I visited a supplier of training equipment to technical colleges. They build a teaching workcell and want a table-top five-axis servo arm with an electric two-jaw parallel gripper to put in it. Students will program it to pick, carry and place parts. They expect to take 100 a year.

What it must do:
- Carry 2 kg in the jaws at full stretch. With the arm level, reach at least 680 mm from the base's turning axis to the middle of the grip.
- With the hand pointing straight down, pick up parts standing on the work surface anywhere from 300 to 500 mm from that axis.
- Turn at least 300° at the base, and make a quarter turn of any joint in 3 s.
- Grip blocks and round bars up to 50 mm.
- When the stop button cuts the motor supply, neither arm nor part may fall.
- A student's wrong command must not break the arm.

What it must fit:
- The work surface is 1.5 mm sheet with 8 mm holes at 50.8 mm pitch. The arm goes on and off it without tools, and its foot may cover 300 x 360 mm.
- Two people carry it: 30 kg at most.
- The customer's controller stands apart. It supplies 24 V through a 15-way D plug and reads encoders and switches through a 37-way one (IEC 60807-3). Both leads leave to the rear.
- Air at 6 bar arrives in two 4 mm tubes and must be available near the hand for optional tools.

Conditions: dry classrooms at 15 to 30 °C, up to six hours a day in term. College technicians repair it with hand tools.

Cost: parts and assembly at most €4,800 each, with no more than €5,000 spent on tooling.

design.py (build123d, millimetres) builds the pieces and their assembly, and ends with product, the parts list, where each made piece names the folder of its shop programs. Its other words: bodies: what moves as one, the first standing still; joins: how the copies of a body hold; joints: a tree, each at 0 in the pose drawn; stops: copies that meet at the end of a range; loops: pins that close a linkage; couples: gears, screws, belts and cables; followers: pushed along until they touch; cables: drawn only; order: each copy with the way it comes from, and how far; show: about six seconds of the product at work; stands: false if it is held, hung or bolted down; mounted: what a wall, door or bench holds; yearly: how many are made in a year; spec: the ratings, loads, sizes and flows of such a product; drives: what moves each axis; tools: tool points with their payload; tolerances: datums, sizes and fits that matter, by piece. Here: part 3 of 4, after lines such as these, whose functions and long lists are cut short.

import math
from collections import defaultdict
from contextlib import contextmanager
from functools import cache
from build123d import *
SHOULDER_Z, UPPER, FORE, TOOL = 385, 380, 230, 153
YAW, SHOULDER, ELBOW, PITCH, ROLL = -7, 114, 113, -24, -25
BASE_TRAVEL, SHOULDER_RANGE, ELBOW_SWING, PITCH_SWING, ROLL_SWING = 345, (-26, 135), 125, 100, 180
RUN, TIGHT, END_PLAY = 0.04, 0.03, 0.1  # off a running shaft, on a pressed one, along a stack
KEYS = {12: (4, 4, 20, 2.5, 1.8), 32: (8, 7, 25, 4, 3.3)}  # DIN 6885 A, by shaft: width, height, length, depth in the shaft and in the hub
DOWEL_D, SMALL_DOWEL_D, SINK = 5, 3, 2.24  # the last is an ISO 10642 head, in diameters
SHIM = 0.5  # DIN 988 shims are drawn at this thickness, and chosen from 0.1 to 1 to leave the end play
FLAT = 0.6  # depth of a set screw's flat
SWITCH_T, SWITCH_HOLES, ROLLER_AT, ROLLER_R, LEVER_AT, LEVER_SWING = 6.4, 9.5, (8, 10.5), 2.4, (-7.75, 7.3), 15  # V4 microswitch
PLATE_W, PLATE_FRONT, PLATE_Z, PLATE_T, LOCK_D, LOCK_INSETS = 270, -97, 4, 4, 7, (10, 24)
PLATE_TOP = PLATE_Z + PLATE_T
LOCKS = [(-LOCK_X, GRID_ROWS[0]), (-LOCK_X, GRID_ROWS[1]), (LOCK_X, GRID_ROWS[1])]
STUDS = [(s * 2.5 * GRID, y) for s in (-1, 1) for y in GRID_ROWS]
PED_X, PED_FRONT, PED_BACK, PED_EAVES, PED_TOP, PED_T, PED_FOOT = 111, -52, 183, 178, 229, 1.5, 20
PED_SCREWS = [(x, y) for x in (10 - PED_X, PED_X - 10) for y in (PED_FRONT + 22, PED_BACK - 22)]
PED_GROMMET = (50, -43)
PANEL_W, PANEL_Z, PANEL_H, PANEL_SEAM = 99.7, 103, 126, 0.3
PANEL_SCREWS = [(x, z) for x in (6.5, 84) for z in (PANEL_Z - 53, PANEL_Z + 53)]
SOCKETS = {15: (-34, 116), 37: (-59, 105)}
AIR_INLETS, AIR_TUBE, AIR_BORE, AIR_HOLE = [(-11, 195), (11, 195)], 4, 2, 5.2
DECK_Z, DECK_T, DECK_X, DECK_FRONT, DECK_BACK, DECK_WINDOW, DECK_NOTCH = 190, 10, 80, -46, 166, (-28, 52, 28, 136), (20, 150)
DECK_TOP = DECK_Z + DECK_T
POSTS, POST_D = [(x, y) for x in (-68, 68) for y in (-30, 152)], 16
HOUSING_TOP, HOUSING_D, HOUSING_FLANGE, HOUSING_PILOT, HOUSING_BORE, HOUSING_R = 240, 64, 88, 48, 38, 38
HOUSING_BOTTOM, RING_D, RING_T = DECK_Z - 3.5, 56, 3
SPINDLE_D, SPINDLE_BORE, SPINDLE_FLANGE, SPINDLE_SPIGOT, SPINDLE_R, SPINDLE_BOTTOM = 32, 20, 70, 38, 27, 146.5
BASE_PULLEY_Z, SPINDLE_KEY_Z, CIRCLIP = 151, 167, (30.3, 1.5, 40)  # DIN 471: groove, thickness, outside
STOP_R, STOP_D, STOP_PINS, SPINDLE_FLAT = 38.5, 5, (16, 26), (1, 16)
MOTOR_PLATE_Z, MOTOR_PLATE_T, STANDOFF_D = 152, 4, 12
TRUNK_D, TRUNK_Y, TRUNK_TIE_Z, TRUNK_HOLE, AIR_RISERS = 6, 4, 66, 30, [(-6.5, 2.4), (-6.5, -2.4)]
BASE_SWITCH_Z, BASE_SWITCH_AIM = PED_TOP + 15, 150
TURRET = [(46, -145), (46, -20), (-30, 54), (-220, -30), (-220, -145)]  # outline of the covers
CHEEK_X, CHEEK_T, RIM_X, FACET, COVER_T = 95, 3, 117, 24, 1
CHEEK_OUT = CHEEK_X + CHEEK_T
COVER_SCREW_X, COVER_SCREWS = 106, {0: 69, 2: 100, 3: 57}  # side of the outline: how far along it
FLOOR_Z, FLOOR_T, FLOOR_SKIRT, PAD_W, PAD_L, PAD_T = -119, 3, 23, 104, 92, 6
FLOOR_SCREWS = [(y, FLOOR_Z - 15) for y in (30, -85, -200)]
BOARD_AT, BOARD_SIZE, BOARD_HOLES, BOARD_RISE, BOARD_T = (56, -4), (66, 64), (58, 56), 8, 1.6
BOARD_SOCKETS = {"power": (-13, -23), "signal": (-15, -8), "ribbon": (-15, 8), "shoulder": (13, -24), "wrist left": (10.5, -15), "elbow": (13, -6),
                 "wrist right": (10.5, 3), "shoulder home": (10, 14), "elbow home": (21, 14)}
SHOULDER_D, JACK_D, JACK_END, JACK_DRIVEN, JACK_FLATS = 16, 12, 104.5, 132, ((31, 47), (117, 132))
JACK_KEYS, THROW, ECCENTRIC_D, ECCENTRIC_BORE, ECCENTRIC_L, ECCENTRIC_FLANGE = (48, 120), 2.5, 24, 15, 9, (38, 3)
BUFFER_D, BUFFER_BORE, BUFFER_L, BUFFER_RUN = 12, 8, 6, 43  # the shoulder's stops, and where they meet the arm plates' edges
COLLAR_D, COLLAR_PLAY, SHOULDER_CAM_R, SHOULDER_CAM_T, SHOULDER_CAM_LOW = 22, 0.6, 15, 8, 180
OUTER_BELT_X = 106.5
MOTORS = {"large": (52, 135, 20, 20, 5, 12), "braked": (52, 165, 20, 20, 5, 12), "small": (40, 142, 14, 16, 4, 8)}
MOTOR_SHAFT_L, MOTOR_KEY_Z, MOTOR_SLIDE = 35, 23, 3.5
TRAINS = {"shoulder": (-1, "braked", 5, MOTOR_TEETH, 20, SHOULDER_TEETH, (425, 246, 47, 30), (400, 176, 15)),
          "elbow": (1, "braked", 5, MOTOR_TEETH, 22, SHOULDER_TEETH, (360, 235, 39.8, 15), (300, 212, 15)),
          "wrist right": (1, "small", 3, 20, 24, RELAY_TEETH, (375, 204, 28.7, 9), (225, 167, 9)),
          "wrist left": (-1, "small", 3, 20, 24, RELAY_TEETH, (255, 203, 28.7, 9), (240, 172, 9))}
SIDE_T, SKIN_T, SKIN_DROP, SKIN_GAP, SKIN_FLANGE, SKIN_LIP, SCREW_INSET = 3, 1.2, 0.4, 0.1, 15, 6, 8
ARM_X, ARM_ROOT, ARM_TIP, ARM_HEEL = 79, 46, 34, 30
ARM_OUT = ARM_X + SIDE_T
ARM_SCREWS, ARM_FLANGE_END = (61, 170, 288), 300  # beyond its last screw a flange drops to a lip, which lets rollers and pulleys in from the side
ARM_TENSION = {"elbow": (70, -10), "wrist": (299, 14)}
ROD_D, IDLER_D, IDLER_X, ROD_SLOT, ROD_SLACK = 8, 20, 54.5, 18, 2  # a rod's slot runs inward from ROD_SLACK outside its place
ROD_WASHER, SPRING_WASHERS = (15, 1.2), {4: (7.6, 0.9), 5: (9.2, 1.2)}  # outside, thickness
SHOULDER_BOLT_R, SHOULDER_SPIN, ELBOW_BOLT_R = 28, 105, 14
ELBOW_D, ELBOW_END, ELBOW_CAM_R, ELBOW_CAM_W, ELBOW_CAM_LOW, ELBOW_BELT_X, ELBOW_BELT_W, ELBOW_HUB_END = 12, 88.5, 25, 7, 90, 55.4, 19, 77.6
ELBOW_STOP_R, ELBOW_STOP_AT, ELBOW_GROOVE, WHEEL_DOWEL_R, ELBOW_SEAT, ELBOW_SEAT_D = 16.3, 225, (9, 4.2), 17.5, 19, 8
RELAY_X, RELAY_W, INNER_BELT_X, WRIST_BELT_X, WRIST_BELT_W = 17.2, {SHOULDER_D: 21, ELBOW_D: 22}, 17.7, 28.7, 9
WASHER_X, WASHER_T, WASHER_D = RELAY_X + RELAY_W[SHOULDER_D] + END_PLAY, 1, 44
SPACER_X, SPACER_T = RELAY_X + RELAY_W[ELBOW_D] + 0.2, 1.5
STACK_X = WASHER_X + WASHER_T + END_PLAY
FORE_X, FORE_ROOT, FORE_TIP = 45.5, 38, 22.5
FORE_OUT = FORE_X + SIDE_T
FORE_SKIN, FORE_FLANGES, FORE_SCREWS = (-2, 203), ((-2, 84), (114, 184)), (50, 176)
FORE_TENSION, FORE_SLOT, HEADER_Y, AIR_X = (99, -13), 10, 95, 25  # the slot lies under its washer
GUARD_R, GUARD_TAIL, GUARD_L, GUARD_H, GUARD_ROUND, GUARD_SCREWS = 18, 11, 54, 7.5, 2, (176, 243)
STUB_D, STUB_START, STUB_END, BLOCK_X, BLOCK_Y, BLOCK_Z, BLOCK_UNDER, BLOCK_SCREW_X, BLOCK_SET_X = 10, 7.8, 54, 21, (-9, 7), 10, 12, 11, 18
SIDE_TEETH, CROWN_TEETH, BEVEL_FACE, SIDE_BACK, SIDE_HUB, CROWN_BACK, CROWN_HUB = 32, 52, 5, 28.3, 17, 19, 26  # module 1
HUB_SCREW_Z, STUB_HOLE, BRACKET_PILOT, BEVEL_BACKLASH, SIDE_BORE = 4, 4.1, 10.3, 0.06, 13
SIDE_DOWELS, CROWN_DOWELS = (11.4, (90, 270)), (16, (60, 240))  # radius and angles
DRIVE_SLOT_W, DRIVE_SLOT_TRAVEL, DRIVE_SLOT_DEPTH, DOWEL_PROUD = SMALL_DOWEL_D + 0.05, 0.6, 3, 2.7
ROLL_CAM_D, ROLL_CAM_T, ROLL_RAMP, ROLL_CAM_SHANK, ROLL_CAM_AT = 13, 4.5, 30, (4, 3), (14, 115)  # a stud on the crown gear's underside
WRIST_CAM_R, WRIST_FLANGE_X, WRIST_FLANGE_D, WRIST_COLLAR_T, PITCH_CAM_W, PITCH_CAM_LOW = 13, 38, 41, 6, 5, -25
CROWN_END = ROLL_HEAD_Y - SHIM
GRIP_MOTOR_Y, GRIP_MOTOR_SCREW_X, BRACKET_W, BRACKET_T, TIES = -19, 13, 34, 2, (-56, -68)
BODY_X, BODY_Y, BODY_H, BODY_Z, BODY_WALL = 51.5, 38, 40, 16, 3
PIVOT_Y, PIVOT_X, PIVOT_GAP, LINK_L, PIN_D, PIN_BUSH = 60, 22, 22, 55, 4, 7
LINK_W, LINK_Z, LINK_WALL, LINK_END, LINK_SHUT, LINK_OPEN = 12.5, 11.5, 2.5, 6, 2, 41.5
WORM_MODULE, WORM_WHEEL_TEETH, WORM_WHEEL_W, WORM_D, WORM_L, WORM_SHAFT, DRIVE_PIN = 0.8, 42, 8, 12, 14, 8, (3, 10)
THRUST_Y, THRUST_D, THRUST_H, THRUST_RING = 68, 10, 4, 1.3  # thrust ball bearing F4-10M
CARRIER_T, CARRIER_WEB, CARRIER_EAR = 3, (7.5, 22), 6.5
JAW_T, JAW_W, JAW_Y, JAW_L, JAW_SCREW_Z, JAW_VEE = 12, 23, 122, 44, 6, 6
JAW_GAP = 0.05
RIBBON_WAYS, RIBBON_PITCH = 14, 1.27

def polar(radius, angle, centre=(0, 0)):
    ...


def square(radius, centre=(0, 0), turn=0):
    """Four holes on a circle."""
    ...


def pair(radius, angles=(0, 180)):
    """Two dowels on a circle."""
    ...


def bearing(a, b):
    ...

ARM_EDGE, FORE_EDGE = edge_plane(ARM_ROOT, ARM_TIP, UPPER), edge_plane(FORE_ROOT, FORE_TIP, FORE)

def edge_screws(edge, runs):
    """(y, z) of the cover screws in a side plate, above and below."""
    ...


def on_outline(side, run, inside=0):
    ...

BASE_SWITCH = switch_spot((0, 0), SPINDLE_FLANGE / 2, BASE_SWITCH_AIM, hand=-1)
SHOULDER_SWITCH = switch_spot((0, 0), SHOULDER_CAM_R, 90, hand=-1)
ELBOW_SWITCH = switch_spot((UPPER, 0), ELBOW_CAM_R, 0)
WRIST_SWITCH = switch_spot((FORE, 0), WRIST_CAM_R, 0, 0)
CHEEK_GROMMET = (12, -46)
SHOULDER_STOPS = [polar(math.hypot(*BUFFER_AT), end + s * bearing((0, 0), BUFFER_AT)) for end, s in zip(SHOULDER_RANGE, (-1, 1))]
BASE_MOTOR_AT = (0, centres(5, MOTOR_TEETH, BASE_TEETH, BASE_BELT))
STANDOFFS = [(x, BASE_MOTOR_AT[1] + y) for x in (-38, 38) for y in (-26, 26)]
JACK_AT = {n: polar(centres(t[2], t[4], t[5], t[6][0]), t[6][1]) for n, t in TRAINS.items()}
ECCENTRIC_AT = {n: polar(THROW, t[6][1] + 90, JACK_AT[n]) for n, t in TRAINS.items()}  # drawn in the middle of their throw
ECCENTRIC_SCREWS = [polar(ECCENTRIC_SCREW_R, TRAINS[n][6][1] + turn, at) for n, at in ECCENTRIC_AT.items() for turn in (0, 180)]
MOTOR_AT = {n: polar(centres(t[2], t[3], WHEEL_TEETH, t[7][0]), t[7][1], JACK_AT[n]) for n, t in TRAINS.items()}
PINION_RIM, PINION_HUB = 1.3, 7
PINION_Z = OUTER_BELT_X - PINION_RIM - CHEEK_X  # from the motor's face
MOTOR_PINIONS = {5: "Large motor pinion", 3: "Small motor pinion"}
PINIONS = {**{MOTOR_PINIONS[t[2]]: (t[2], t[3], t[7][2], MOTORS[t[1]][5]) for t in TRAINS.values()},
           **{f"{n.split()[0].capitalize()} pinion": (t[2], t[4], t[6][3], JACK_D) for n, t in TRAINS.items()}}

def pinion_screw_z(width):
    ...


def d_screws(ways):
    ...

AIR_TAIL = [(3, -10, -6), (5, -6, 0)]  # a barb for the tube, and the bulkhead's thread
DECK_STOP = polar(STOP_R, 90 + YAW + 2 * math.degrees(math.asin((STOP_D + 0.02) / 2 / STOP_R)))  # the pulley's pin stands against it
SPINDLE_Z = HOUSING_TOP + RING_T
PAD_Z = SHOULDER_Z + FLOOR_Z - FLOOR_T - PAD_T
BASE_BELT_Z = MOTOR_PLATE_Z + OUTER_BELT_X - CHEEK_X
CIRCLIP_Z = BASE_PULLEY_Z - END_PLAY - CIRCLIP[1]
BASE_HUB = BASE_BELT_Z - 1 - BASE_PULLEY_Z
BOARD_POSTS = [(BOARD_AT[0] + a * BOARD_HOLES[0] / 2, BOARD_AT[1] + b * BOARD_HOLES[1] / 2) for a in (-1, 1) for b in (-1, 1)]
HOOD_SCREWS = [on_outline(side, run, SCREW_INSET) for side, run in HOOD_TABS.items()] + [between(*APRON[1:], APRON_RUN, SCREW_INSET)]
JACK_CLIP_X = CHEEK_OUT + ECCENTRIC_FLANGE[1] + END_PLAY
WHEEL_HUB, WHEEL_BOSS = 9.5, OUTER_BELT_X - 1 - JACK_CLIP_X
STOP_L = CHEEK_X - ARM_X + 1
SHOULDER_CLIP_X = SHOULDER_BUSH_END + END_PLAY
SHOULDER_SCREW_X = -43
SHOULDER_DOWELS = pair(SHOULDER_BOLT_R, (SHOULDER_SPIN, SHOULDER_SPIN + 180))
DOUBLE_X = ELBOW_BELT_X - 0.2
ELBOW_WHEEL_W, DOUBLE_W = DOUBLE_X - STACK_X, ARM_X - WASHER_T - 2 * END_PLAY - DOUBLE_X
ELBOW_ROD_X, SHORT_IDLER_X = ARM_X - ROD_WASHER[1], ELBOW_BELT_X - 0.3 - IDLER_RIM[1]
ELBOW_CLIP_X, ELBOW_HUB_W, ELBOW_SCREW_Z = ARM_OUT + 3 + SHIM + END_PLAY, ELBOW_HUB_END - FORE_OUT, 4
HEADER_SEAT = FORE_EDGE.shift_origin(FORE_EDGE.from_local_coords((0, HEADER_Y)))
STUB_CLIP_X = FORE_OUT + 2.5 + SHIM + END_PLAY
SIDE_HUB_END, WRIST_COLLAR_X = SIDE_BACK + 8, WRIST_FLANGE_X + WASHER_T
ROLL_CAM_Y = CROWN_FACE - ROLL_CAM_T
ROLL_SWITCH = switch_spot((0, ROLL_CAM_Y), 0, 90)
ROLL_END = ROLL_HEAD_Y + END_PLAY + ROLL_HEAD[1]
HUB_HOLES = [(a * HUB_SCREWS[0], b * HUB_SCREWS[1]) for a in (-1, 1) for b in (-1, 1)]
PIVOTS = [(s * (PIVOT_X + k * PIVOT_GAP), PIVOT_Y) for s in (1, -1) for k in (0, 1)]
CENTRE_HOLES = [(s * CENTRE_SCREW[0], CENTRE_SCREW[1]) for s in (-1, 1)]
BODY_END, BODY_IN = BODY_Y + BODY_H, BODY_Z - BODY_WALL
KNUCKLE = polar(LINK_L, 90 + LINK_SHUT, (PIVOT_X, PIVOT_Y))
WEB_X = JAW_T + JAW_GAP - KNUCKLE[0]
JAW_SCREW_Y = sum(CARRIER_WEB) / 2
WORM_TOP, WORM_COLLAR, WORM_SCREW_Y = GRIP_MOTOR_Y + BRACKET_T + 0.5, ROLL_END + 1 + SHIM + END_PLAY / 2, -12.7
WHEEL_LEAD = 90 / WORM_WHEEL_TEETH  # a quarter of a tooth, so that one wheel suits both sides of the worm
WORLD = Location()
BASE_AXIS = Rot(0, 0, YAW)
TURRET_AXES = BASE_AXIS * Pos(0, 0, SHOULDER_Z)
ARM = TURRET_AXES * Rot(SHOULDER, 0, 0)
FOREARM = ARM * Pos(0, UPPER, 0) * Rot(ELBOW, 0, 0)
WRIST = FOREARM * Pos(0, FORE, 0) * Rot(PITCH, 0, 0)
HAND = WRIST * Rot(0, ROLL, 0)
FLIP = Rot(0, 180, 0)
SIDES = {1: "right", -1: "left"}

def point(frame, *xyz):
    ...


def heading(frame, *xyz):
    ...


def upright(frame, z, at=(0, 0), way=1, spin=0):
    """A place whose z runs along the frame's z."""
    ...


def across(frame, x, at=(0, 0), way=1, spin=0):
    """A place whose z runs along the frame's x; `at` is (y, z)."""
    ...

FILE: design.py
def ahead(frame, y, at=(0, 0), way=1, spin=0):
    """A place whose z runs along the frame's y; `at` is (x, z)."""
    u, v = polar(1, -spin)
    return frame * Location(Plane((at[0], y, at[1]), x_dir=(u, 0, v), z_dir=(0, way, 0)))


# ================================================================ order of assembly
PLACES, BODIES, JOINS, STEPS = defaultdict(list), defaultdict(list), [], [[]]
WHEELS, DRIVE_UNITS, SWITCHES, IDLERS = {}, {}, {}, {}
FOREARM_BELTS = {-1: "Forearm belt-1", 1: "Forearm belt-2"}


def way_in(frame, moves):
    """Moves from a place outward, in that place's axes; a number is a move along its z."""
    moves = [heading(frame, *(m if isinstance(m, tuple) else (0, 0, m))) for m in moves]
    if len(moves) == 1:
        travel = math.hypot(*moves[0])
        return {"from": [round(v / travel, 6) for v in moves[0]], "travel": round(travel, 1)}
    return {"path": moves} if moves else {}


def note(name, body, place):
    PLACES[name].append(place)
    BODIES[body].append(f"{name}-{len(PLACES[name])}")
    return BODIES[body][-1]


def put(name, body, places, *moves, on=None, join="press", **words):
    """One step: copies of a piece that come the same way. Returns the last copy's name."""
    places = places if isinstance(places, list) else [places]
    names = [note(name, body, place) for place in places]
    STEPS[-1].append({"put": names, **way_in(places[0], moves), **words})
    JOINS.extend([copy, on, join] for copy in names if on)
    return names[-1]


def put_unit(parts, place, *moves):
    """A bought unit of several pieces (name, body, place within the unit)."""
    names = [note(name, body, place * within) for name, body, within in parts]
    STEPS[-1].append({"put": names, **way_in(place, moves)})
    return names


@contextmanager
def aside(name, frame, *moves):
    """A sub-assembly that is built on the bench and then brought in."""
    STEPS.append([])
    yield
    steps = STEPS.pop()
    STEPS[-1] += [{"group": name, "steps": steps}, {"put": [f"@{name}"], **way_in(frame, moves)}]


def screws(kind, d, length, body, places, reach=2):
    return put(f"{kind} screw M{d}x{length}", body, places, length + reach)


def set_screw(d, length, body, hub, z, tip, reach=2):
    return screws("Set", d, length, body, across(hub, tip + length, (0, z)), reach)


def clinch_nuts(body, sheet, places, d=4, way=(3,)):
    put(f"Clinch nut M{d}", body, places, *way, on=sheet)


def key(body, shaft, z, d=JACK_D, name="Key"):
    put(name, body, across(shaft, KEYS[d][3] - d / 2, (0, z), -1, 90), KEYS[d][1] + 1)


def dowels(d, length, body, places, *pieces):
    """Driven in against their z, into each of the pieces."""
    for place in places:
        pin = put(f"Dowel {d}x{length}", body, place, length + 2)
        JOINS.extend([pin, piece, "press"] for piece in pieces)


def clips(groove, body, shaft, places):
    for place in places:
        put(f"Clip {groove}", body, place, (groove + 8, 0, 0), on=shaft, join="snap")


def pinion(name, body, place, *moves):
    _, _, width, bore = PINIONS[name]
    copy = put(name, body, place, *moves)
    set_screw(4, 4, body, place, pinion_screw_z(width), bore / 2 - FLAT)
    return copy


def belt(name, body, place):
    """An endless belt is looped on slack at this step and tensioned later; it is listed as wound, where it finally lies."""
    return put(name, body, place, in_place="wound")


def inner_belt(name):
    side, (_, _, x, width) = TRAINS[name][0], TRAINS[name][6]
    belt(f"{name.capitalize()} inner belt", "turret", across(TURRET_AXES, x if side > 0 else -x - width))


def bushed(name, bush, body, place, *moves):
    """A free-running pulley with its bush."""
    with aside(body, place, *moves):
        WHEELS[body] = put(name, body, place)
        put(bush, body, place, 40, on=WHEELS[body])


def home_switch(name, body, place, cam, travel=8):
    SWITCHES[name] = (body, place, cam, *put_unit([("Home switch", body, WORLD), ("Home switch lever", f"{name} switch", WORLD)], place, travel))


def gearmotor(name, size, body, place):
    parts = [(f"{size.capitalize()} gearmotor", body, WORLD), (f"{size.capitalize()} gearmotor shaft", f"{name} rotor", WORLD)]
    DRIVE_UNITS[name] = put_unit(parts, place, -MOTOR_SHAFT_L - 2)


def motor_pinion(name, pitch, face):
    if pitch == 5:
        key(f"{name} rotor", face, MOTOR_KEY_Z)
    WHEELS[f"{name} rotor"] = pinion(MOTOR_PINIONS[pitch], f"{name} rotor", upright(face, PINION_Z), 28)


def roller(name, piece, link, frame, x, at, way, travel, wheel, band):
    """An idler, which the back of a belt turns."""
    IDLERS[name] = (link, frame, (x + way * 10, *at), put(piece, name, across(frame, x, at, way), travel), wheel, band)


def build_deck():
    deck = put("Deck", "base", upright(WORLD, DECK_Z))
    put("Deck stop pin", "base", upright(WORLD, DECK_TOP - STOP_PINS[0], DECK_STOP), 20, on=deck)
    with aside("bearing housing", WORLD, 15):
        housing = put("Bearing housing", "base", upright(WORLD, DECK_TOP))
        for z, way in ((HOUSING_TOP, -1), (HOUSING_BOTTOM, 1)):
            put("Spindle bush", "base", upright(WORLD, z, way=way), -22, on=housing)
    screws("Cap", 5, 16, "base", [upright(WORLD, DECK_TOP + 8, at) for at in square(HOUSING_R)])
    put("Thrust ring", "base", upright(WORLD, HOUSING_TOP), 5)
    put("Spindle", "turret", upright(BASE_AXIS, SPINDLE_Z), 95)
    put("Thrust ring", "base", upright(WORLD, HOUSING_BOTTOM - RING_T), -40)
    key("turret", BASE_AXIS, SPINDLE_KEY_Z, SPINDLE_D, "Spindle key")
    hub = upright(BASE_AXIS, BASE_PULLEY_Z)
    with aside("base pulley", hub, -42):
        wheel = put("Base pulley", "turret", hub)
        put("Pulley stop pin", "turret", upright(BASE_AXIS, BASE_BELT_Z, (0, STOP_R)), 28, on=wheel)
    put("Spindle circlip", "turret", upright(BASE_AXIS, CIRCLIP_Z), -6, on="Spindle-1", join="snap")
    set_screw(6, 10, "turret", hub, BASE_HUB / 2, SPINDLE_D / 2 - SPINDLE_FLAT[0])
    face, top = upright(WORLD, MOTOR_PLATE_Z, BASE_MOTOR_AT), MOTOR_PLATE_Z + MOTOR_PLATE_T
    put("Motor standoff", "base", [upright(WORLD, top, at) for at in STANDOFFS], -5)
    screws("Button", 5, 20, "base", [upright(WORLD, DECK_TOP, at) for at in STANDOFFS])
    with aside("base motor", WORLD, -45):
        put("Motor plate", "base", face)
        gearmotor("base", "large", "base", face)
        screws("Button", 5, 12, "base", [upright(face, MOTOR_PLATE_T, at) for at in square(MOTORS["large"][3])])
        motor_pinion("base", 5, face)
    belt("Base belt", "base", upright(WORLD, BASE_BELT_Z))
    put("Washer M5", "base", [upright(WORLD, MOTOR_PLATE_Z, at, -1) for at in STANDOFFS], 3)
    screws("Button", 5, 12, "base", [upright(WORLD, MOTOR_PLATE_Z - 1, at, -1) for at in STANDOFFS])


def build_pedestal():
    wrap = put("Pedestal wrap", "base", upright(WORLD, PLATE_TOP))
    clinch_nuts("base", wrap, [upright(WORLD, PLATE_TOP + PED_T, at) for at in PED_SCREWS])
    put("Pedestal front", "base", Pos(0, PED_FRONT, PLATE_TOP), (0, -5, 0), on=wrap, join="weld")
    with aside("pedestal back", WORLD, (0, 6, 0)):
        back = put("Pedestal back", "base", Pos(0, PED_BACK - PED_T, PLATE_TOP), on=wrap, join="weld")
        clinch_nuts("base", back, [ahead(WORLD, PED_BACK - PED_T, (s * x, z), -1) for s in (-1, 1) for x, z in PANEL_SCREWS])
    put("Air inlet", "base", [ahead(WORLD, PED_BACK, at) for at in AIR_INLETS], 12)
    put("Thin nut M5", "base", [ahead(WORLD, PED_BACK - PED_T, at, -1) for at in AIR_INLETS], 12)
    put("Pedestal grommet", "base", upright(WORLD, PED_TOP - PED_T, PED_GROMMET), 6, on=wrap, join="snap")
    put("Switch pillar", "base", [upright(WORLD, PED_TOP, at) for at in BASE_SWITCH[1]], 6)
    put("Nut M2", "base", [upright(WORLD, PED_TOP - PED_T, at, -1) for at in BASE_SWITCH[1]], 5)
    home_switch("base", "base", upright(WORLD, BASE_SWITCH_Z, BASE_SWITCH[0], spin=BASE_SWITCH_AIM - 90), "Spindle-1")
    screws("Pan", 2, 10, "base", [upright(WORLD, BASE_SWITCH_Z + SWITCH_T, at) for at in BASE_SWITCH[1]])


def build_base():
    plate = put("Base plate", "base", upright(WORLD, PLATE_Z))
    put("Foot stud", "base", [upright(WORLD, 0, at) for at in STUDS], 10, on=plate)
    put("Post", "base", [upright(WORLD, PLATE_TOP, at) for at in POSTS], 5)
    screws("Countersunk", 5, 16, "base", [upright(WORLD, PLATE_Z, at, -1) for at in POSTS])
    with aside("deck", WORLD, 180):
        build_deck()
    screws("Button", 5, 20, "base", [upright(WORLD, DECK_TOP, at) for at in POSTS])
    with aside("pedestal", WORLD, 260):
        build_pedestal()
    screws("Countersunk", 4, 8, "base", [upright(WORLD, PLATE_Z, at, -1) for at in PED_SCREWS])
    with aside("socket panel", WORLD, (0, 12, 0)):
        put("Socket panel", "base", Pos(0, PED_BACK, PANEL_Z))
        for (ways, at), name in zip(SOCKETS.items(), ("Power socket", "Signal socket")):
            place = ahead(WORLD, PED_BACK, at, spin=-90)
            put_unit([(f"{name} shell", "base", WORLD), (f"{name} insert", "base", WORLD)], place, -8)
            put("Jack post", "base", [upright(place, PED_T, hole) for hole in d_screws(ways)], 8)
    put("Trunk tie", "base", upright(WORLD, TRUNK_TIE_Z, POSTS[1]), in_place="tied", on="Post-2", join="tie")
    put("Blank panel", "base", Pos(0, PED_BACK, PANEL_Z), (0, 5, 0))
    screws("Button", 4, 6, "base", [ahead(WORLD, PED_BACK + PED_T, (s * x, z)) for s in (-1, 1) for x, z in PANEL_SCREWS])
    put("Push lock", "base", [upright(WORLD, PLATE_TOP, at) for at in LOCKS], 12, on=plate, join="snap")


def build_finger(side):
    name, frame = SIDES[side], HAND if side > 0 else HAND * FLIP
    inner, outer = (upright(frame, 0, (PIVOT_X + k * PIVOT_GAP, PIVOT_Y), spin=LINK_SHUT) for k in (0, 1))
    carrier = upright(frame, 0, KNUCKLE)
    with aside(f"{name} finger", frame, (60, 0, 0)):
        links = [put("Inner link", f"{name} inner link", inner)]
        wheel = upright(HAND, 0, (side * PIVOT_X, PIVOT_Y), spin=side * LINK_SHUT - WHEEL_LEAD)
        WHEELS[f"{name} inner link"] = put("Worm wheel", f"{name} inner link", wheel, (0, -30, 0))
        pin = put("Drive pin", f"{name} inner link", upright(inner, -11, (0, DRIVE_PIN[1])), 24, on=links[0])
        JOINS.append([pin, WHEELS[f"{name} inner link"], "press"])
        with aside(f"{name} jaw", frame, (0, 20, 0)):
            ears = put("Finger carrier", f"{name} finger", carrier)
            for way in (1, -1):
                put("Pin bush", f"{name} finger", [upright(carrier, way * BODY_IN, (x, 0), way) for x in (0, PIVOT_GAP)], -4, (0, -15, 0), on=ears)
            jaw = put("Jaw", f"{name} finger", frame * Pos(JAW_GAP, 0, 0), (-5, 0, 0))
            put("Jaw face", f"{name} finger", frame * Pos(JAW_GAP, 0, 0), (-8, 0, 0), on=jaw)
            screws("Pan", 3, 8, f"{name} finger", [across(carrier, WEB_X + CARRIER_T, (JAW_SCREW_Y, s * JAW_SCREW_Z)) for s in (-1, 1)])
        links.append(put("Outer link", f"{name} outer link", outer, (20, 0, 0)))
        for link, place, body in zip(links, (inner, outer), ("inner", "outer")):
            put("Link pin", f"{name} {body} link", upright(place, -BODY_Z, (0, LINK_L)), 34, on=link)
    for link, place, body in zip(links, (inner, outer), ("inner", "outer")):
        put("Link pin", f"{name} {body} link", upright(place, -BODY_Z), 34, on=link)


def build_wrist():
    put("Pitch block", "wrist", WRIST)
    home_switch("roll", "wrist", upright(WRIST, -BLOCK_UNDER, ROLL_SWITCH[0], -1, 180), "Roll cam-1")
    screws("Pan", 2, 10, "wrist", [upright(WRIST, -BLOCK_UNDER - SWITCH_T, at, -1) for at in ROLL_SWITCH[1]])
    axis = ahead(HAND, 0)
    with aside("gripper hub", axis, 30):
        hub = put("Gripper hub", "hand", axis)
        dowels(SMALL_DOWEL_D, 12, "hand", [upright(axis, CROWN_BACK - DOWEL_PROUD + 12, at, -1) for at in pair(*CROWN_DOWELS)], hub)
        crown = put("Crown gear", "hand", axis, -20, on=hub)
        set_screw(3, 8, "hand", axis, CROWN_BACK + HUB_SCREW_Z, CROWN_HUB / 2 - FLAT)
        put("Roll cam", "hand", upright(axis, ROLL_CAM_Y, polar(*ROLL_CAM_AT)), -8, on=crown)
    put("Shim 14", "wrist", ahead(WRIST, CROWN_END + END_PLAY / 2), 8)
    spindle = put("Roll spindle", "wrist", ahead(WRIST, 0), 50)
    put("Worm bush", "wrist", ahead(WRIST, ROLL_END, way=-1), -12, on=spindle)
    for side in SIDES:
        put("Stub", "wrist", across(WRIST, 0, way=side, spin=90), 15)
    screws("Set", 3, 4, "wrist", [upright(WRIST, (STUB_D - RUN) / 2 + 4, (s * BLOCK_SET_X, 0)) for s in (-1, 1)], 4)
    worm = ahead(HAND, 0, spin=180 - 360 * (0.25 - LINK_SHUT * WORM_WHEEL_TEETH / 360))
    with aside("gripper motor", axis, -28):
        put("Motor bracket", "wrist", WRIST)
        face = ahead(WRIST, GRIP_MOTOR_Y)
        parts = [("Gripper gearmotor", "wrist", WORLD), ("Gripper gearmotor face", "wrist", WORLD), ("Gripper gearmotor shaft", "worm", face.inverse() * upright(worm, GRIP_MOTOR_Y))]
        DRIVE_UNITS["grip"] = put_unit(parts, face, -14)[::2]
        screws("Pan", 3, 8, "wrist", [upright(face, BRACKET_T, (s * GRIP_MOTOR_SCREW_X, 0)) for s in (-1, 1)])
        put("Cable tie", "wrist", [ahead(WRIST, y, spin=180) for y in TIES], in_place="tied", on=DRIVE_UNITS["grip"][0], join="tie")
    put("Washer M4", "wrist", [upright(WRIST, BLOCK_Z + BRACKET_T, (s * BLOCK_SCREW_X, 0)) for s in (-1, 1)], 3)
    screws("Cap", 4, 16, "wrist", [upright(WRIST, BLOCK_Z + BRACKET_T + 0.8, (s * BLOCK_SCREW_X, 0)) for s in (-1, 1)])
    put("Shim 8", "wrist", ahead(WRIST, WORM_COLLAR - SHIM), 5)
    put("Worm shaft", "worm", worm, 62)
    set_screw(3, 3, "worm", worm, WORM_SCREW_Y, 1.5)
    with aside("gripper body", axis, 45):
        body = put("Gripper body", "hand", HAND)
        for way in (1, -1):
            put("Pin bush", "hand", [upright(HAND, way * BODY_IN, at, way) for at in PIVOTS], -4, (0, way * 25, 0), on=body)
    screws("Button", 4, 10, "hand", [ahead(HAND, BODY_Y + BODY_WALL, at) for at in HUB_HOLES], BODY_H)
    put_unit([("Worm bearing seat ring", "hand", WORLD), ("Worm bearing shaft ring", "worm", WORLD)], upright(axis, THRUST_Y), 12)
    with aside("centre block", axis, 14):
        centre = put("Centre block", "hand", HAND)
        put("Worm end bush", "hand", upright(axis, THRUST_Y + THRUST_H), 8, on=centre)
    for way in (1, -1):
        screws("Countersunk", 2.5, 8, "hand", [upright(HAND, way * BODY_Z, at, way) for at in CENTRE_HOLES])
    for side, name in SIDES.items():
        build_finger(side)
        place = across(WRIST, 0, way=side, spin=180 / SIDE_TEETH - side * ROLL * CROWN_TEETH / SIDE_TEETH)
        with aside(f"{name} side gear", place, 36):
            WHEELS[f"{name} side gear"] = put("Wrist pulley", f"{name} side gear", place)
            gear = put("Side gear", f"{name} side gear", place, -12, on=WHEELS[f"{name} side gear"])
            dowels(SMALL_DOWEL_D, 12, f"{name} side gear", [upright(place, SIDE_BACK - DOWEL_PROUD, at) for at in pair(*SIDE_DOWELS)], WHEELS[f"{name} side gear"])
            put("Side gear bush", f"{name} side gear", upright(place, BLOCK_X + 0.2), -18, on=gear)
        put("Wrist washer", "wrist", across(WRIST, side * WRIST_FLANGE_X, way=side), 18)
        collar = across(WRIST, side * WRIST_COLLAR_X, way=side, spin=90)
        put("Wrist collar" if side > 0 else "Pitch cam", "wrist", collar, 17)
        set_screw(3, 8 if side > 0 else 4, "wrist", collar, WRIST_COLLAR_T / 2, STUB_D / 2 - FLAT)


def rod_screw(body, frame, x, at, d=4):
    """A tension rod is clamped in its slots."""
    way = math.copysign(1, x)
    seat = across(frame, x, at, way)
    put(f"Wide washer M{d}", body, seat, 3)
    put(f"Spring washer M{d}", body, upright(seat, ROD_WASHER[1]), 3)
    screws("Cap", d, {4: 12, 5: 16}[d], body, upright(seat, ROD_WASHER[1] + SPRING_WASHERS[d][1]))


def link_cover(name, body, frame, x, holes_at, *moves, fittings=None, nuts=(3,)):
    with aside(name.lower(), frame, *moves):
        cover = put(name, body, frame)
        for side in SIDES:
            clinch_nuts(body, cover, [across(frame, side * (x - SKIN_T), at, -side) for at in holes_at], way=nuts)
        if fittings:
            fittings()


def header():
    place = FOREARM * Location(HEADER_SEAT)
    put_unit([("Header socket shell", "forearm", WORLD), ("Header socket insert", "forearm", WORLD)], place, -20)
    put("Ribbon plug", "forearm", upright(place, SKIN_T), 8)
    screws("Pan", 3, 12, "forearm", [upright(place, SKIN_T + 6, at) for at in d_screws(15)])
    for side in SIDES:
        parts = put_unit([("Air fitting", "forearm", WORLD), ("Air fitting collar", "forearm", Pos(0, 0, 13))], upright(place, SKIN_T, (side * AIR_X, 0)), 12)
        JOINS.append([*parts, "press"])
        put("Thin nut M5", "forearm", upright(place, 0, (side * AIR_X, 0), -1), 12)


def forearm_side(side):
    name = SIDES[side].capitalize()
    plate = put(f"{name} forearm plate", "forearm", FOREARM * Pos(FORE_X if side > 0 else -FORE_OUT, 0, 0))
    put("Wrist bush", "forearm", across(FOREARM, side * FORE_OUT, (FORE, 0), -side), -5, on=plate)
    clinch_nuts("forearm", plate, [across(FOREARM, side * FORE_X, at, -side) for at in square(ELBOW_BOLT_R)])

def build_forearm():
    """The elbow's pulleys and spacers are stacked on a short dummy, which the shaft pushes out later. The belts are hung on from the right."""
    forearm_side(-1)
    home_switch("pitch", "forearm", across(FOREARM, -FORE_X, WRIST_SWITCH[0], 1, -90), "Pitch cam-1")
    screws("Pan", 2, 12, "forearm", [across(FOREARM, -FORE_OUT, at, -1) for at in WRIST_SWITCH[1]])
    put("Nut M2", "forearm", [across(FOREARM, SWITCH_T - FORE_X, at) for at in WRIST_SWITCH[1]], 6)
    put("Elbow spacer", "forearm", across(FOREARM, -SPACER_X, way=-1), -140)
    bushed("Elbow relay", "Elbow relay bush", "left elbow relay", across(FOREARM, -RELAY_X - RELAY_W[ELBOW_D]), 135)
    belt("Forearm belt", "forearm", across(FOREARM, -WRIST_BELT_X - WRIST_BELT_W))
    put("Elbow spool", "forearm", across(FOREARM, 0), 110)
    bushed("Elbow relay", "Elbow relay bush", "right elbow relay", across(FOREARM, RELAY_X), 75)
    for x in (INNER_BELT_X, -INNER_BELT_X - WRIST_BELT_W):
        belt("Wrist arm belt", "upper arm", across(ARM, x))
    with aside("wrist", WRIST, (20, 0, 0)):
        build_wrist()
    put("Forearm tension rod", "forearm", across(FOREARM, -FORE_X, FORE_TENSION), 5)
    rod_screw("forearm", FOREARM, -FORE_OUT, FORE_TENSION)
    for side, band in FOREARM_BELTS.items():
        name = SIDES[side]
        roller(f"{name} forearm idler", "Forearm idler", "forearm", FOREARM, side * END_PLAY, FORE_TENSION, side, side * 95, f"{name} side gear", band)
    belt("Forearm belt", "forearm", across(FOREARM, WRIST_BELT_X))
    put("Elbow spacer", "forearm", across(FOREARM, SPACER_X), 52)
    with aside("right forearm plate", FOREARM, (48, 0, 0)):
        forearm_side(1)
    rod_screw("forearm", FOREARM, FORE_OUT, FORE_TENSION)
    for side in SIDES:
        put("Shim 10", "wrist", across(WRIST, side * (STUB_CLIP_X - SHIM), way=side), 5)
    for number, side in enumerate(SIDES, 1):
        clips(7, "wrist", f"Stub-{number}", [across(WRIST, side * STUB_CLIP_X, way=side)])
    put("Wrist guard", "forearm", across(FOREARM, -FORE_OUT, (FORE, 0), -1), 12)
    screws("Button", 3, 10, "forearm", [across(FOREARM, -FORE_OUT - GUARD_H, (y, 0), -1) for y in GUARD_SCREWS])
    fixings, lift = edge_screws(FORE_EDGE, FORE_SCREWS), tuple(FORE_EDGE.z_dir * 50)
    link_cover("Header cover", "forearm", FOREARM, FORE_X, fixings[:len(FORE_SCREWS)], lift, fittings=header)
    link_cover("Plain cover", "forearm", FOREARM * FLIP, FORE_X, fixings[:len(FORE_SCREWS)], lift)
    for side in SIDES:
        screws("Button", 4, 8, "forearm", [across(FOREARM, side * FORE_OUT, at, side) for at in fixings])


def build_elbow():
    """The arm's cover slides over the belts until the forearm stands in its fork; hubs and shaft then come in through the prongs' open sides."""
    build_forearm()
    link_cover("Arm cover", "upper arm", ARM, ARM_X, edge_screws(ARM_EDGE, ARM_SCREWS), (0, -440, 0), nuts=(8, (-300, 0, 0)))
    right, left = (across(FOREARM, side * FORE_OUT, way=side) for side in SIDES)
    with aside("elbow pulley", right, 36):
        wheel = put("Elbow pulley", "forearm", right)
        dowels(DOWEL_D, 12, "forearm", [across(FOREARM, FORE_X + 12, at, -1) for at in pair(ELBOW_BOLT_R)], wheel)
    put("Elbow cam", "forearm", left, 33)
    put("Elbow shaft", "forearm", across(FOREARM, 0), 170)
    for hub in (right, left):
        screws("Cap", 4, 25, "forearm", [upright(hub, ELBOW_SEAT, at) for at in square(ELBOW_BOLT_R)], 12)
    set_screw(4, 16, "forearm", left, ELBOW_SCREW_Z, ELBOW_D / 2 - FLAT, 30)


def arm_side(side):
    plate = put(f"{SIDES[side].capitalize()} arm plate", "upper arm", ARM * Pos(ARM_X if side > 0 else -ARM_OUT, 0, 0))
    put("Flanged bush 12", "upper arm", across(ARM, side * ARM_OUT, (UPPER, 0), -side), -6, on=plate)


def build_arm():
    """The shoulder shaft is stacked from the left, and each endless belt is hung on before the wheels and belts to its right."""
    arm_side(-1)
    home_switch("elbow", "upper arm", across(ARM, SWITCH_T - ARM_X, ELBOW_SWITCH[0], -1, 90), "Elbow cam-1", -8)
    screws("Pan", 2, 10, "upper arm", [across(ARM, SWITCH_T - ARM_X, at) for at in ELBOW_SWITCH[1]])
    hub = across(ARM, -ARM_X, spin=SHOULDER_SPIN)
    wheel = put("Shoulder pulley", "upper arm", hub, 5)
    dowels(DOWEL_D, 12, "upper arm", [across(ARM, 12 - ARM_OUT, at, -1) for at in SHOULDER_DOWELS], wheel)
    screws("Button", 5, 12, "upper arm", [across(ARM, -ARM_OUT, at, -1) for at in square(SHOULDER_BOLT_R, turn=SHOULDER_SPIN)])
    put("Shoulder shaft", "upper arm", across(ARM, 0, spin=SHOULDER_SPIN), 70)
    set_screw(4, 8, "upper arm", hub, ARM_X + SHOULDER_SCREW_X, SHOULDER_D / 2 - FLAT)
    inner_belt("shoulder")
    put("Belt washer", "upper arm", across(ARM, -WASHER_X - WASHER_T), 150)
    bushed("Shoulder relay", "Shoulder relay bush", "left shoulder relay", across(ARM, -RELAY_X - RELAY_W[SHOULDER_D]), 145)
    inner_belt("wrist left")
    put("Shoulder spool", "upper arm", across(ARM, 0), 125)
    bushed("Shoulder relay", "Shoulder relay bush", "right shoulder relay", across(ARM, RELAY_X), 90)
    with aside("forearm", ARM, (135, 0, 0)):  # sideways, so that its wrist belts slip over the shoulder shaft's free end
        build_elbow()
    inner_belt("wrist right")
    put("Belt washer", "upper arm", across(ARM, WASHER_X), 68)
    with aside("double pulley", ARM, (66, 0, 0)):
        WHEELS["elbow"] = put("Elbow wheel", "double pulley", across(ARM, STACK_X))
        bush = put("Double pulley bush", "double pulley", across(ARM, STACK_X), 20, on=WHEELS["elbow"])
        wheel = put("Double pulley", "double pulley", across(ARM, DOUBLE_X), 20, on=bush)
        dowels(DOWEL_D, 24, "double pulley", [across(ARM, STACK_X + 26, at, -1) for at in pair(WHEEL_DOWEL_R)], WHEELS["elbow"], wheel)
    inner_belt("elbow")
    put("Shim 16", "upper arm", across(ARM, DOUBLE_X + DOUBLE_W + END_PLAY), 30)
    fixings = edge_screws(ARM_EDGE, ARM_SCREWS)
    screws("Button", 4, 6, "upper arm", [across(ARM, -ARM_OUT, at, -1) for at in fixings])
    at = ARM_TENSION["elbow"]
    put("Wide washer M5", "upper arm", across(ARM, -ARM_X, at), 3)
    with aside("elbow tensioner", ARM, (0, 0, 3), (160, 0, 0)):
        rod = put("Elbow tension rod", "upper arm", across(ARM, -ELBOW_ROD_X, at))
        clips(8, "upper arm", rod, [across(ARM, SHORT_IDLER_X - END_PLAY, at, -1)])
        roller("elbow idler", "Short idler", "upper arm", ARM, SHORT_IDLER_X, at, 1, 26, "double pulley", "Elbow arm belt-1")
    rod_screw("upper arm", ARM, -ARM_OUT, at, 5)
    put("Wide washer M5", "upper arm", across(ARM, ELBOW_ROD_X, at), 3)
    at = ARM_TENSION["wrist"]
    with aside("wrist tensioner", ARM, (160, 0, 0)):
        rod = put("Arm tension rod", "upper arm", across(ARM, -ARM_X, at))
        for number, (side, name) in enumerate(SIDES.items(), 1):
            roller(f"{name} arm idler", "Long idler", "upper arm", ARM, side * END_PLAY, at, side, ARM_X + 2, f"{name} elbow relay", f"Wrist arm belt-{number}")
            clips(6, "upper arm", rod, [across(ARM, side * (IDLER_X + END_PLAY), at, side)])
    rod_screw("upper arm", ARM, -ARM_OUT, at)
    belt("Elbow arm belt", "upper arm", across(ARM, ELBOW_BELT_X))
    with aside("right arm plate", ARM, (30, 0, 0)):
        arm_side(1)
        at = polar(ELBOW_STOP_R, ELBOW_STOP_AT)
        screws("Cap", 5, 10, "upper arm", across(ARM, ARM_X, at, -1))
        put("Nut M5", "upper arm", across(ARM, ARM_OUT, at), 9)
    screws("Button", 4, 6, "upper arm", [across(ARM, ARM_OUT, at) for at in fixings])
    for at, d in zip(ARM_TENSION.values(), (5, 4)):
        rod_screw("upper arm", ARM, ARM_OUT, at, d)
    for side in SIDES:
        put("Shim 12", "forearm", across(FOREARM, side * (ELBOW_CLIP_X - SHIM), way=side), 5)
    clips(8, "forearm", "Elbow shaft-1", [across(FOREARM, side * ELBOW_CLIP_X, way=side) for side in SIDES])
    for side in SIDES:
        put("Shoulder collar", "upper arm", across(ARM, side * (ARM_OUT + COLLAR_PLAY / 2), way=side), 28)


def rim_spot(side, edge, run, inside=0, way=1):
    """A place on a side cover's screw, with z pointing out of the rim."""
    outward = bearing(*TURRET[edge:edge + 2]) - 90
    return across(across(TURRET_AXES, side * COVER_SCREW_X, on_outline(edge, run, inside), spin=outward), 0, way=way)


def build_cheek(side):
    with aside(f"{SIDES[side]} cheek", TURRET_AXES, (side * 175, 0, 0)):
        plate = put(f"{SIDES[side].capitalize()} cheek", "turret", TURRET_AXES * Pos(side * CHEEK_X, 0, 0))
        put("Flanged bush 16", "turret", across(TURRET_AXES, side * CHEEK_X, way=side), -6, on=plate)
        for edge, run in COVER_SCREWS.items():
            clinch_nuts("turret", plate, rim_spot(side, edge, run, COVER_T + CHEEK_T, -1))
        for name, at in ECCENTRIC_AT.items():
            place = across(TURRET_AXES, side * CHEEK_OUT, at, -side, bearing(at, JACK_AT[name]))
            with aside(f"{SIDES[side]} {name} eccentric", place, -11):
                carrier = put("Eccentric", "turret", place)
                put("Jackshaft bush", "turret", upright(place, -ECCENTRIC_FLANGE[1], (THROW, 0)), -14, on=carrier)
        for at in SHOULDER_STOPS:
            post = put("Shoulder stop", "turret", across(TURRET_AXES, side * CHEEK_X, at, -side), 5)
            screws("Button", 5, 10, "turret", across(TURRET_AXES, side * CHEEK_OUT, at, side))
            put("Stop buffer", "turret", across(TURRET_AXES, side * (CHEEK_X - STOP_L + BUFFER_L), at, -side), 8, on=post)
        for name, (train_side, size, pitch, *_, outer) in TRAINS.items():
            if train_side == side:
                face = across(TURRET_AXES, side * CHEEK_X, MOTOR_AT[name], side, outer[1])
                gearmotor(name, size, "turret", face)
                screws("Button", MOTORS[size][4], 10, "turret", [upright(face, CHEEK_T, at) for at in square(MOTORS[size][3])])
                motor_pinion(name, pitch, face)
        if side < 0:
            put("Cheek grommet", "turret", across(TURRET_AXES, -CHEEK_OUT, CHEEK_GROMMET), 7, on=plate, join="snap")
    screws("Button", 5, 10, "turret", [across(TURRET_AXES, side * CHEEK_OUT, at, side) for at in FLOOR_SCREWS])


JACKS = {name: across(TURRET_AXES, 0, JACK_AT[name], train[0], 90) for name, train in TRAINS.items()}


def build_turret():
    put("Turret pad", "turret", upright(BASE_AXIS, PAD_Z), 8)
    floor = upright(TURRET_AXES, FLOOR_Z)
    with aside("turret floor", floor, 35):
        channel = put("Turret floor", "turret", floor)
        for side in SIDES:
            clinch_nuts("turret", channel, [across(TURRET_AXES, side * (CHEEK_X - FLOOR_T), at, -side) for at in FLOOR_SCREWS], 5)
        put("Trunk grommet", "turret", upright(floor, -FLOOR_T), 6, on=channel, join="snap")
    screws("Button", 6, 20, "turret", [upright(floor, 0, at) for at in square(SPINDLE_R)])
    dowels(DOWEL_D, 20, "turret", [upright(floor, -20, at) for at in pair(SPINDLE_R)], "Spindle-1")  # reamed through floor, pad and spindle together
    put("Board pillar", "turret", [upright(floor, 0, at) for at in BOARD_POSTS], 5)
    put("Junction board", "turret", upright(floor, BOARD_RISE, BOARD_AT), 5)
    screws("Pan", 3, 6, "turret", [upright(floor, BOARD_RISE + BOARD_T, at) for at in BOARD_POSTS])
    build_cheek(-1)
    shafts = {}
    for name, (side, _, _, _, _, _, (_, _, x, width), _) in TRAINS.items():
        inward = not name.startswith("wrist")
        start = x + width + PINION_RIM if inward else x - PINION_RIM
        with aside(f"{name} jackshaft", TURRET_AXES, (45 if inward else 160, 0, 0), 170):
            shafts[name] = put("Jackshaft", f"{name} jack", JACKS[name])
            if inward:
                key(f"{name} jack", JACKS[name], JACK_KEYS[0])
            place = across(TURRET_AXES, side * start, JACK_AT[name], -side if inward else side, 90)
            WHEELS[f"{name} pinion"] = pinion(f"{name.split()[0].capitalize()} pinion", f"{name} jack", place, -115 if inward else 115)
    with aside("arm", TURRET_AXES, (215, 0, 0), 250):  # sideways, so that its inner belts slip over the jackshafts' free ends
        build_arm()
    build_cheek(1)
    for side in SIDES:
        screws("Button", 3, 6, "turret", [across(TURRET_AXES, side * (CHEEK_OUT + ECCENTRIC_FLANGE[1]), at, side) for at in ECCENTRIC_SCREWS])
    clips(12, "upper arm", "Shoulder shaft-1", [across(ARM, SHOULDER_CLIP_X)])
    cam = across(ARM, -SHOULDER_CLIP_X, way=-1, spin=SHOULDER_SPIN)
    put("Shoulder cam", "upper arm", cam, 10)
    set_screw(4, 6, "upper arm", cam, SHOULDER_CAM_T / 2, SHOULDER_D / 2 - FLAT)
    home_switch("shoulder", "turret", across(TURRET_AXES, -CHEEK_OUT - SWITCH_T, SHOULDER_SWITCH[0]), "Shoulder cam-1", -8)
    screws("Pan", 2, 10, "turret", [across(TURRET_AXES, -CHEEK_OUT - SWITCH_T, at, -1) for at in SHOULDER_SWITCH[1]])
    for name, shaft in shafts.items():
        clips(8, f"{name} jack", shaft, [upright(JACKS[name], -JACK_CLIP_X, way=-1)])
    for name, (side, _, pitch, *_, (_, _, width)) in TRAINS.items():
        hub = upright(JACKS[name], OUTER_BELT_X - 1)
        if pitch == 5:
            key(f"{name} jack", JACKS[name], JACK_KEYS[1])
        WHEELS[f"{name} jack"] = put("Large jack wheel" if pitch == 5 else "Small jack wheel", f"{name} jack", hub, 33)
        set_screw(5, 8, f"{name} jack", hub, width + 2 + WHEEL_HUB / 2, JACK_D / 2 - FLAT)
        belt(f"{name.capitalize()} motor belt", "turret", across(TURRET_AXES, OUTER_BELT_X if side > 0 else -OUTER_BELT_X - width))


def close_turret():
    for name, tabs, move in (("Centre cover", HOOD_SCREWS[:2], (0, -40, 25)), ("Front cover", HOOD_SCREWS[2:], (0, 50, 10))):
        with aside(name.lower(), TURRET_AXES, move):
            cover = put(name, "turret", TURRET_AXES)
            for side in SIDES:
                clinch_nuts("turret", cover, [across(TURRET_AXES, side * (CHEEK_X - COVER_T), at, -side) for at in tabs])
    for side, name in SIDES.items():
        screws("Button", 4, 6, "turret", [across(TURRET_AXES, side * CHEEK_OUT, at, side) for at in HOOD_SCREWS])
        put(f"{name.capitalize()} cover", "turret", TURRET_AXES * Pos(side * CHEEK_X, 0, 0), (side * 45, 0, 0))
        for edge, run in COVER_SCREWS.items():
            screws("Button", 4, 8, "turret", rim_spot(side, edge, run))


build_base()
build_turret()
close_turret()

# ================================================================ motion
X_AXIS, Y_AXIS, Z_AXIS = (1, 0, 0), (0, 1, 0), (0, 0, 1)


def hinge(name, on, moves, frame, at, axis, limits=None, drawn=0):
    joint = {"name": name, "type": "hinge", "on": on, "moves": moves, "at": point(frame, *at), "axis": heading(frame, *axis)}
    return {**joint, "range": [end - drawn for end in limits]} if limits else joint


def belted(follows, drive, between, name):
    return {"follows": follows, "drive": drive, "between": between, "belt": name}


# The ranges are the controller's; base, shoulder and elbow also end on stops.
# The shoulder's stops keep the upper arm off the centre cover, and off the pedestal at every angle of the base, even with their buffers squashed flat
JOINTS = [hinge("base", "base", "turret", BASE_AXIS, (0, 0, SPINDLE_Z), Z_AXIS, (-BASE_TRAVEL, 0)),
          hinge("shoulder", "turret", "upper arm", ARM, (0, 0, 0), X_AXIS, SHOULDER_RANGE, SHOULDER),
          hinge("elbow", "upper arm", "forearm", FOREARM, (0, 0, 0), X_AXIS, (-ELBOW_SWING, ELBOW_SWING), ELBOW),
          hinge("pitch", "forearm", "wrist", WRIST, (0, 0, 0), X_AXIS, (-PITCH_SWING, PITCH_SWING), PITCH),
          hinge("roll", "wrist", "hand", HAND, (0, 0, 0), Y_AXIS, (-ROLL_SWING, ROLL_SWING), ROLL),
          hinge("base rotor", "base", "base rotor", WORLD, (*BASE_MOTOR_AT, MOTOR_PLATE_Z), Z_AXIS),
          hinge("double pulley", "upper arm", "double pulley", ARM, (ELBOW_BELT_X, 0, 0), X_AXIS),
          hinge("worm", "hand", "worm", HAND, (0, PIVOT_Y, 0), Y_AXIS)]
COUPLES = [belted("base rotor", "base", [WHEELS["base rotor"], "Base pulley-1"], "Base belt-1"),
           belted("double pulley", "elbow", ["Double pulley-1", "Elbow pulley-1"], "Elbow arm belt-1"),
           {"follows": "worm", "drive": "grip", "ratio": -WORM_WHEEL_TEETH, "between": ["Worm shaft-1", WHEELS["right inner link"]]},
           {"follows": "left grip", "drive": "worm", "ratio": -1 / WORM_WHEEL_TEETH, "between": [WHEELS["left inner link"], "Worm shaft-1"]}]
LOOPS = []
for number, (side, name) in enumerate(SIDES.items(), 1):
    frame, middle = HAND if side > 0 else HAND * FLIP, (side * WRIST_BELT_X, 0, 0)
    JOINTS += [hinge(f"{name} side gear", "wrist", f"{name} side gear", WRIST, middle, X_AXIS),
               hinge(f"{name} elbow relay", "forearm", f"{name} elbow relay", FOREARM, middle, X_AXIS),
               hinge(f"{name} shoulder relay", "upper arm", f"{name} shoulder relay", ARM, middle, X_AXIS),
               hinge("grip" if side > 0 else "left grip", "hand", f"{name} inner link", frame, (PIVOT_X, PIVOT_Y, 0), (0, 0, -1), side > 0 and (-LINK_SHUT, LINK_OPEN), -LINK_SHUT),
               hinge(f"{name} knuckle", f"{name} inner link", f"{name} finger", frame, (*KNUCKLE, 0), Z_AXIS),
               hinge(f"{name} outer link", "hand", f"{name} outer link", frame, (PIVOT_X + PIVOT_GAP, PIVOT_Y, 0), Z_AXIS)]
    LOOPS.append({"between": [f"{name} outer link", f"{name} finger"], "at": point(frame, KNUCKLE[0] + PIVOT_GAP, KNUCKLE[1], 0), "axis": heading(frame, *Z_AXIS)})
    COUPLES += [{"follows": f"{name} side gear", "drive": "roll", "ratio": -side * CROWN_TEETH / SIDE_TEETH, "between": [f"Side gear-{number}", "Crown gear-1"]},
                belted(f"{name} elbow relay", f"{name} side gear", [WHEELS[f"{name} elbow relay"], WHEELS[f"{name} side gear"]], FOREARM_BELTS[side]),
                belted(f"{name} shoulder relay", f"{name} elbow relay", [WHEELS[f"{name} shoulder relay"], WHEELS[f"{name} elbow relay"]], f"Wrist arm belt-{number}")]
WHEELS["shoulder"] = "Shoulder pulley-1"
for (name, train), driven in zip(TRAINS.items(), ("shoulder", "double pulley", "right shoulder relay", "left shoulder relay")):
    wheel = WHEELS.get(name) or WHEELS[driven]
    JOINTS += [hinge(f"{name} jack", "turret", f"{name} jack", TURRET_AXES, (0, *JACK_AT[name]), X_AXIS),
               hinge(f"{name} rotor", "turret", f"{name} rotor", TURRET_AXES, (train[0] * CHEEK_X, *MOTOR_AT[name]), X_AXIS)]
    COUPLES += [belted(f"{name} jack", driven, [WHEELS[f"{name} pinion"], wheel], f"{name.capitalize()} inner belt-1"),
                belted(f"{name} rotor", f"{name} jack", [WHEELS[f"{name} rotor"], WHEELS[f"{name} jack"]], f"{name.capitalize()} motor belt-1")]
WHEELS["double pulley"] = "Double pulley-1"
for name, (link, frame, at, copy, wheel, band) in IDLERS.items():
    JOINTS.append(hinge(name, link, name, frame, at, X_AXIS))
    COUPLES.append({**belted(name, wheel, [copy, WHEELS[wheel]], band), "crossed": True})
STOPS = [{"joint": "base", "at": 0, "between": ["Pulley stop pin-1", "Deck stop pin-1"]},
         *({"joint": "shoulder", "at": end - SHOULDER, "between": ["Left arm plate-1", f"Stop buffer-{k}"]} for k, end in enumerate(SHOULDER_RANGE, 1)),
         *({"joint": "elbow", "at": s * ELBOW_SWING - ELBOW, "between": ["Double pulley-1", "Cap screw M5x10-1"]} for s in (-1, 1))]

FOLLOWERS = []
for name, (body, place, cam, _, lever) in SWITCHES.items():
    JOINTS.append(hinge(f"{name} switch", body, f"{name} switch", place, (*LEVER_AT, SWITCH_T / 2), Z_AXIS, (0, LEVER_SWING)))
    FOLLOWERS.append({"joint": f"{name} switch", "between": [lever, cam], "toward": 1})

# At its shaft a large gearmotor gives 5.2 N m at 52 rpm (8.4 at 3 A), a small one 1.1 N m at 111 rpm (2.1 at 1.5 A), the gripper's 0.65 N m at 88 rpm (1 at 0.8 A).
# Base 3.33:1, shoulder 8:1, elbow 7.27:1, pitch 4:1, roll 6.5:1, at 0.95 a belt; worm 42:1 at 0.3. The controller limits each current to the peak below.
# At these speeds a 5MGT belt is rated 41, 44, 47 and 54 N a mm of width on pulleys of 18, 20, 22 and 32 teeth, a 3MGT belt 35, and the elbow's carbon-cord belt 80.
# Their pulls in N, at rated and at peak torque: base 290 and 500 of 615, motors 360 and 590 of 615, shoulder 775 and 1260 of 1320,
#   elbow's inner 420 and 670 of 705, wrist 160 and 240 of 315, elbow's arm belt 785 and 1260 of 1520. A peak lasts a second at most.
# Both wrist motors drive both pitch and roll, and their belts also pass the shoulder and the elbow; each is listed for one axis
DRIVES = [{"joint": "base", "by": DRIVE_UNITS["base"], "rated": 14, "peak": 24, "speed": 90, "brake": False},
          {"joint": "shoulder", "by": DRIVE_UNITS["shoulder"], "rated": 37, "peak": 60, "speed": 38, "brake": True},
          {"joint": "elbow", "by": DRIVE_UNITS["elbow"], "rated": 20, "peak": 32, "speed": 43, "brake": True, "with": "shoulder"},
          {"joint": "pitch", "by": DRIVE_UNITS["wrist left"], "rated": 6, "peak": 9, "speed": 120, "brake": True, "with": "roll"},
          {"joint": "roll", "by": DRIVE_UNITS["wrist right"], "rated": 6, "peak": 9, "speed": 100, "brake": True, "with": "pitch"},
          {"joint": "grip", "by": DRIVE_UNITS["grip"], "rated": 8, "peak": 12, "speed": 12, "brake": False, "with": "roll"}]

# ================================================================ cables
FRAMES = {"base": WORLD, "turret": TURRET_AXES, "upper arm": ARM, "forearm": FOREARM, "wrist": WRIST}
BACK_X, BACK_Y, DOWN = (-1, 0, 0), (0, -1, 0), (0, 0, -1)


def cable(d, finish, *legs):
    """Each leg is a body and its points, (x, y, z) or (x, y, z, direction), in that body's frame."""
    marks = [(body, Vector(point(FRAMES[body], *p[:3])), p[3:]) for body, *points in legs for p in points]
    through = []
    for k, (body, at, way) in enumerate(marks):
        before, after = marks[max(k - 1, 0)][1], marks[min(k + 1, len(marks) - 1)][1]
        way = Vector(heading(FRAMES[body], *way[0])) if way else (at - before).normalized() + (after - at).normalized()
        through.append([body, [round(v, 3) for v in at], [round(v, 4) for v in way.normalized()]])
    return {"d": d, "finish": finish, "through": through}


def plugged(name, rise, shift=0):
    """A lead's first two points, straight up from its socket on the board."""
    x, y = (a + b for a, b in zip(BOARD_AT, BOARD_SOCKETS[name]))
    return [(x + shift, y, FLOOR_Z + BOARD_RISE + BOARD_T + z, Z_AXIS) for z in (0, rise)]


def reverse(points):
    return [(*p[:3], tuple(-v for v in p[3])) if p[3:] else p for p in points[::-1]]


def solder_cup(ways, along=0):
    return (SOCKETS[ways][0], PED_BACK - 7, SOCKETS[ways][1] + along, BACK_Y)


def at_tie(side):
    """A trunk's run down the post that it is tied to."""
    x, y = POSTS[1][0] + (POST_D + TRUNK_D) / 2, POSTS[1][1] + side * TRUNK_D / 2
    return [(x, y, TRUNK_TIE_Z + z, DOWN) for z in (6, -3)]


def up_spindle(side):
    return [(0, side * TRUNK_Y, z, Z_AXIS) for z in (SPINDLE_BOTTOM - 25, SPINDLE_BOTTOM)]


def motor_end(name):
    side, size = TRAINS[name][:2]
    return [(side * (CHEEK_X - MOTORS[size][1] - x), *MOTOR_AT[name], (side, 0, 0)) for x in (3, 0)]


def terminal(name):
    body, place = SWITCHES[name][:2]
    within = FRAMES[body].inverse() * place
    return (*point(within, 0, -6, SWITCH_T / 2), tuple(heading(within, *Y_AXIS)))


def ribbon(x):
    """One strand from the board to the header, and one on to the gripper motor, whose loop reaches over the motor's tail with the hand pitched right down."""
    socket, plug = (HEADER_SEAT.from_local_coords(p) for p in ((x, 0, -7), (x, 6.2, SKIN_T + 10)))
    return [cable(RIBBON_PITCH, RIBBON, ("turret", *plugged("ribbon", 20, x), (x + 28, -8, -70), (x + 8, -26, -52), (x, -48, -38), (x, -50, -16)),
                  ("upper arm", (x, 0, 20, Y_AXIS), (x, 70, 15), (x, 200, 19), (x, ARM_TENSION["wrist"][0], 26.2, Y_AXIS)),
                  ("forearm", (x, -18, 28, (0, 2, -3)), (x, 30, 21), (x, 70, 12), (x, socket.Y - 9, 11), (*socket, Z_AXIS))),
            cable(RIBBON_PITCH, RIBBON, ("forearm", (*plug, Y_AXIS), (x, 122, 52), (x, 129, 86), (x, 166, 116, Y_AXIS), (x, 196, 95), (x, 172, 76), (x, 143, 66, (0, -1, -3))),
                  ("wrist", (x, -88, 18.4, Y_AXIS), (x, TIES[0] + 6, 18.4, Y_AXIS), (x, -26, math.sqrt(17.5**2 - x**2) + RIBBON_PITCH / 2, Y_AXIS)))]

def air_line(number, side):
    """From an inlet in the pedestal, up the spindle, under the ribbon over the shoulder's spool and beside it at the elbow, to a fitting on the forearm.
    A loose coil over the turret's floor pays out what the two spools take up."""
    (inlet, z), riser, x, apart = AIR_INLETS[number], AIR_RISERS[number], side * 4.5, 6 * number
    beside, barb = side * 11.5, HEADER_SEAT.from_local_coords((side * AIR_X, 0, SKIN_T + AIR_TAIL[0][1]))
    coil = [(-22, 0, -85, (-4, 0, 1)), (-39, -18, -80, BACK_Y), (-21, -36, -76, X_AXIS), (x / 2 - 2, -21, -67, (1, 4, 3))]
    return cable(AIR_TUBE, SHEATH, ("base", (inlet, PED_BACK + AIR_TAIL[0][1], z, BACK_Y), (inlet, 157, 178, DOWN), (-22 + apart, 154 - apart, 132 - apart), (-40, 116, 106 - apart), (-34, 50, 92 - apart),
                                    (-15, 8 - apart, 98 - apart), *((*riser, z, Z_AXIS) for z in (SPINDLE_BOTTOM - 25, SPINDLE_BOTTOM))),
                 ("turret", *((*riser, FLOOR_Z + z, Z_AXIS) for z in (0, 12)), *((u, riser[1] + v, w - apart, way) for u, v, w, way in coil), (x, -6, -40)),
                 ("upper arm", (x, 0, 15.4, Y_AXIS), (x, 70, 10), (beside, 200, 14), (beside, ARM_TENSION["wrist"][0], 26.2, Y_AXIS)),
                 ("forearm", (beside, -18, 32, (0, 2, -2)), (beside, 30, 21), (side * 17, 62, 7), (side * AIR_X, barb.Y - 12, 8), (*barb, tuple(HEADER_SEAT.z_dir))))
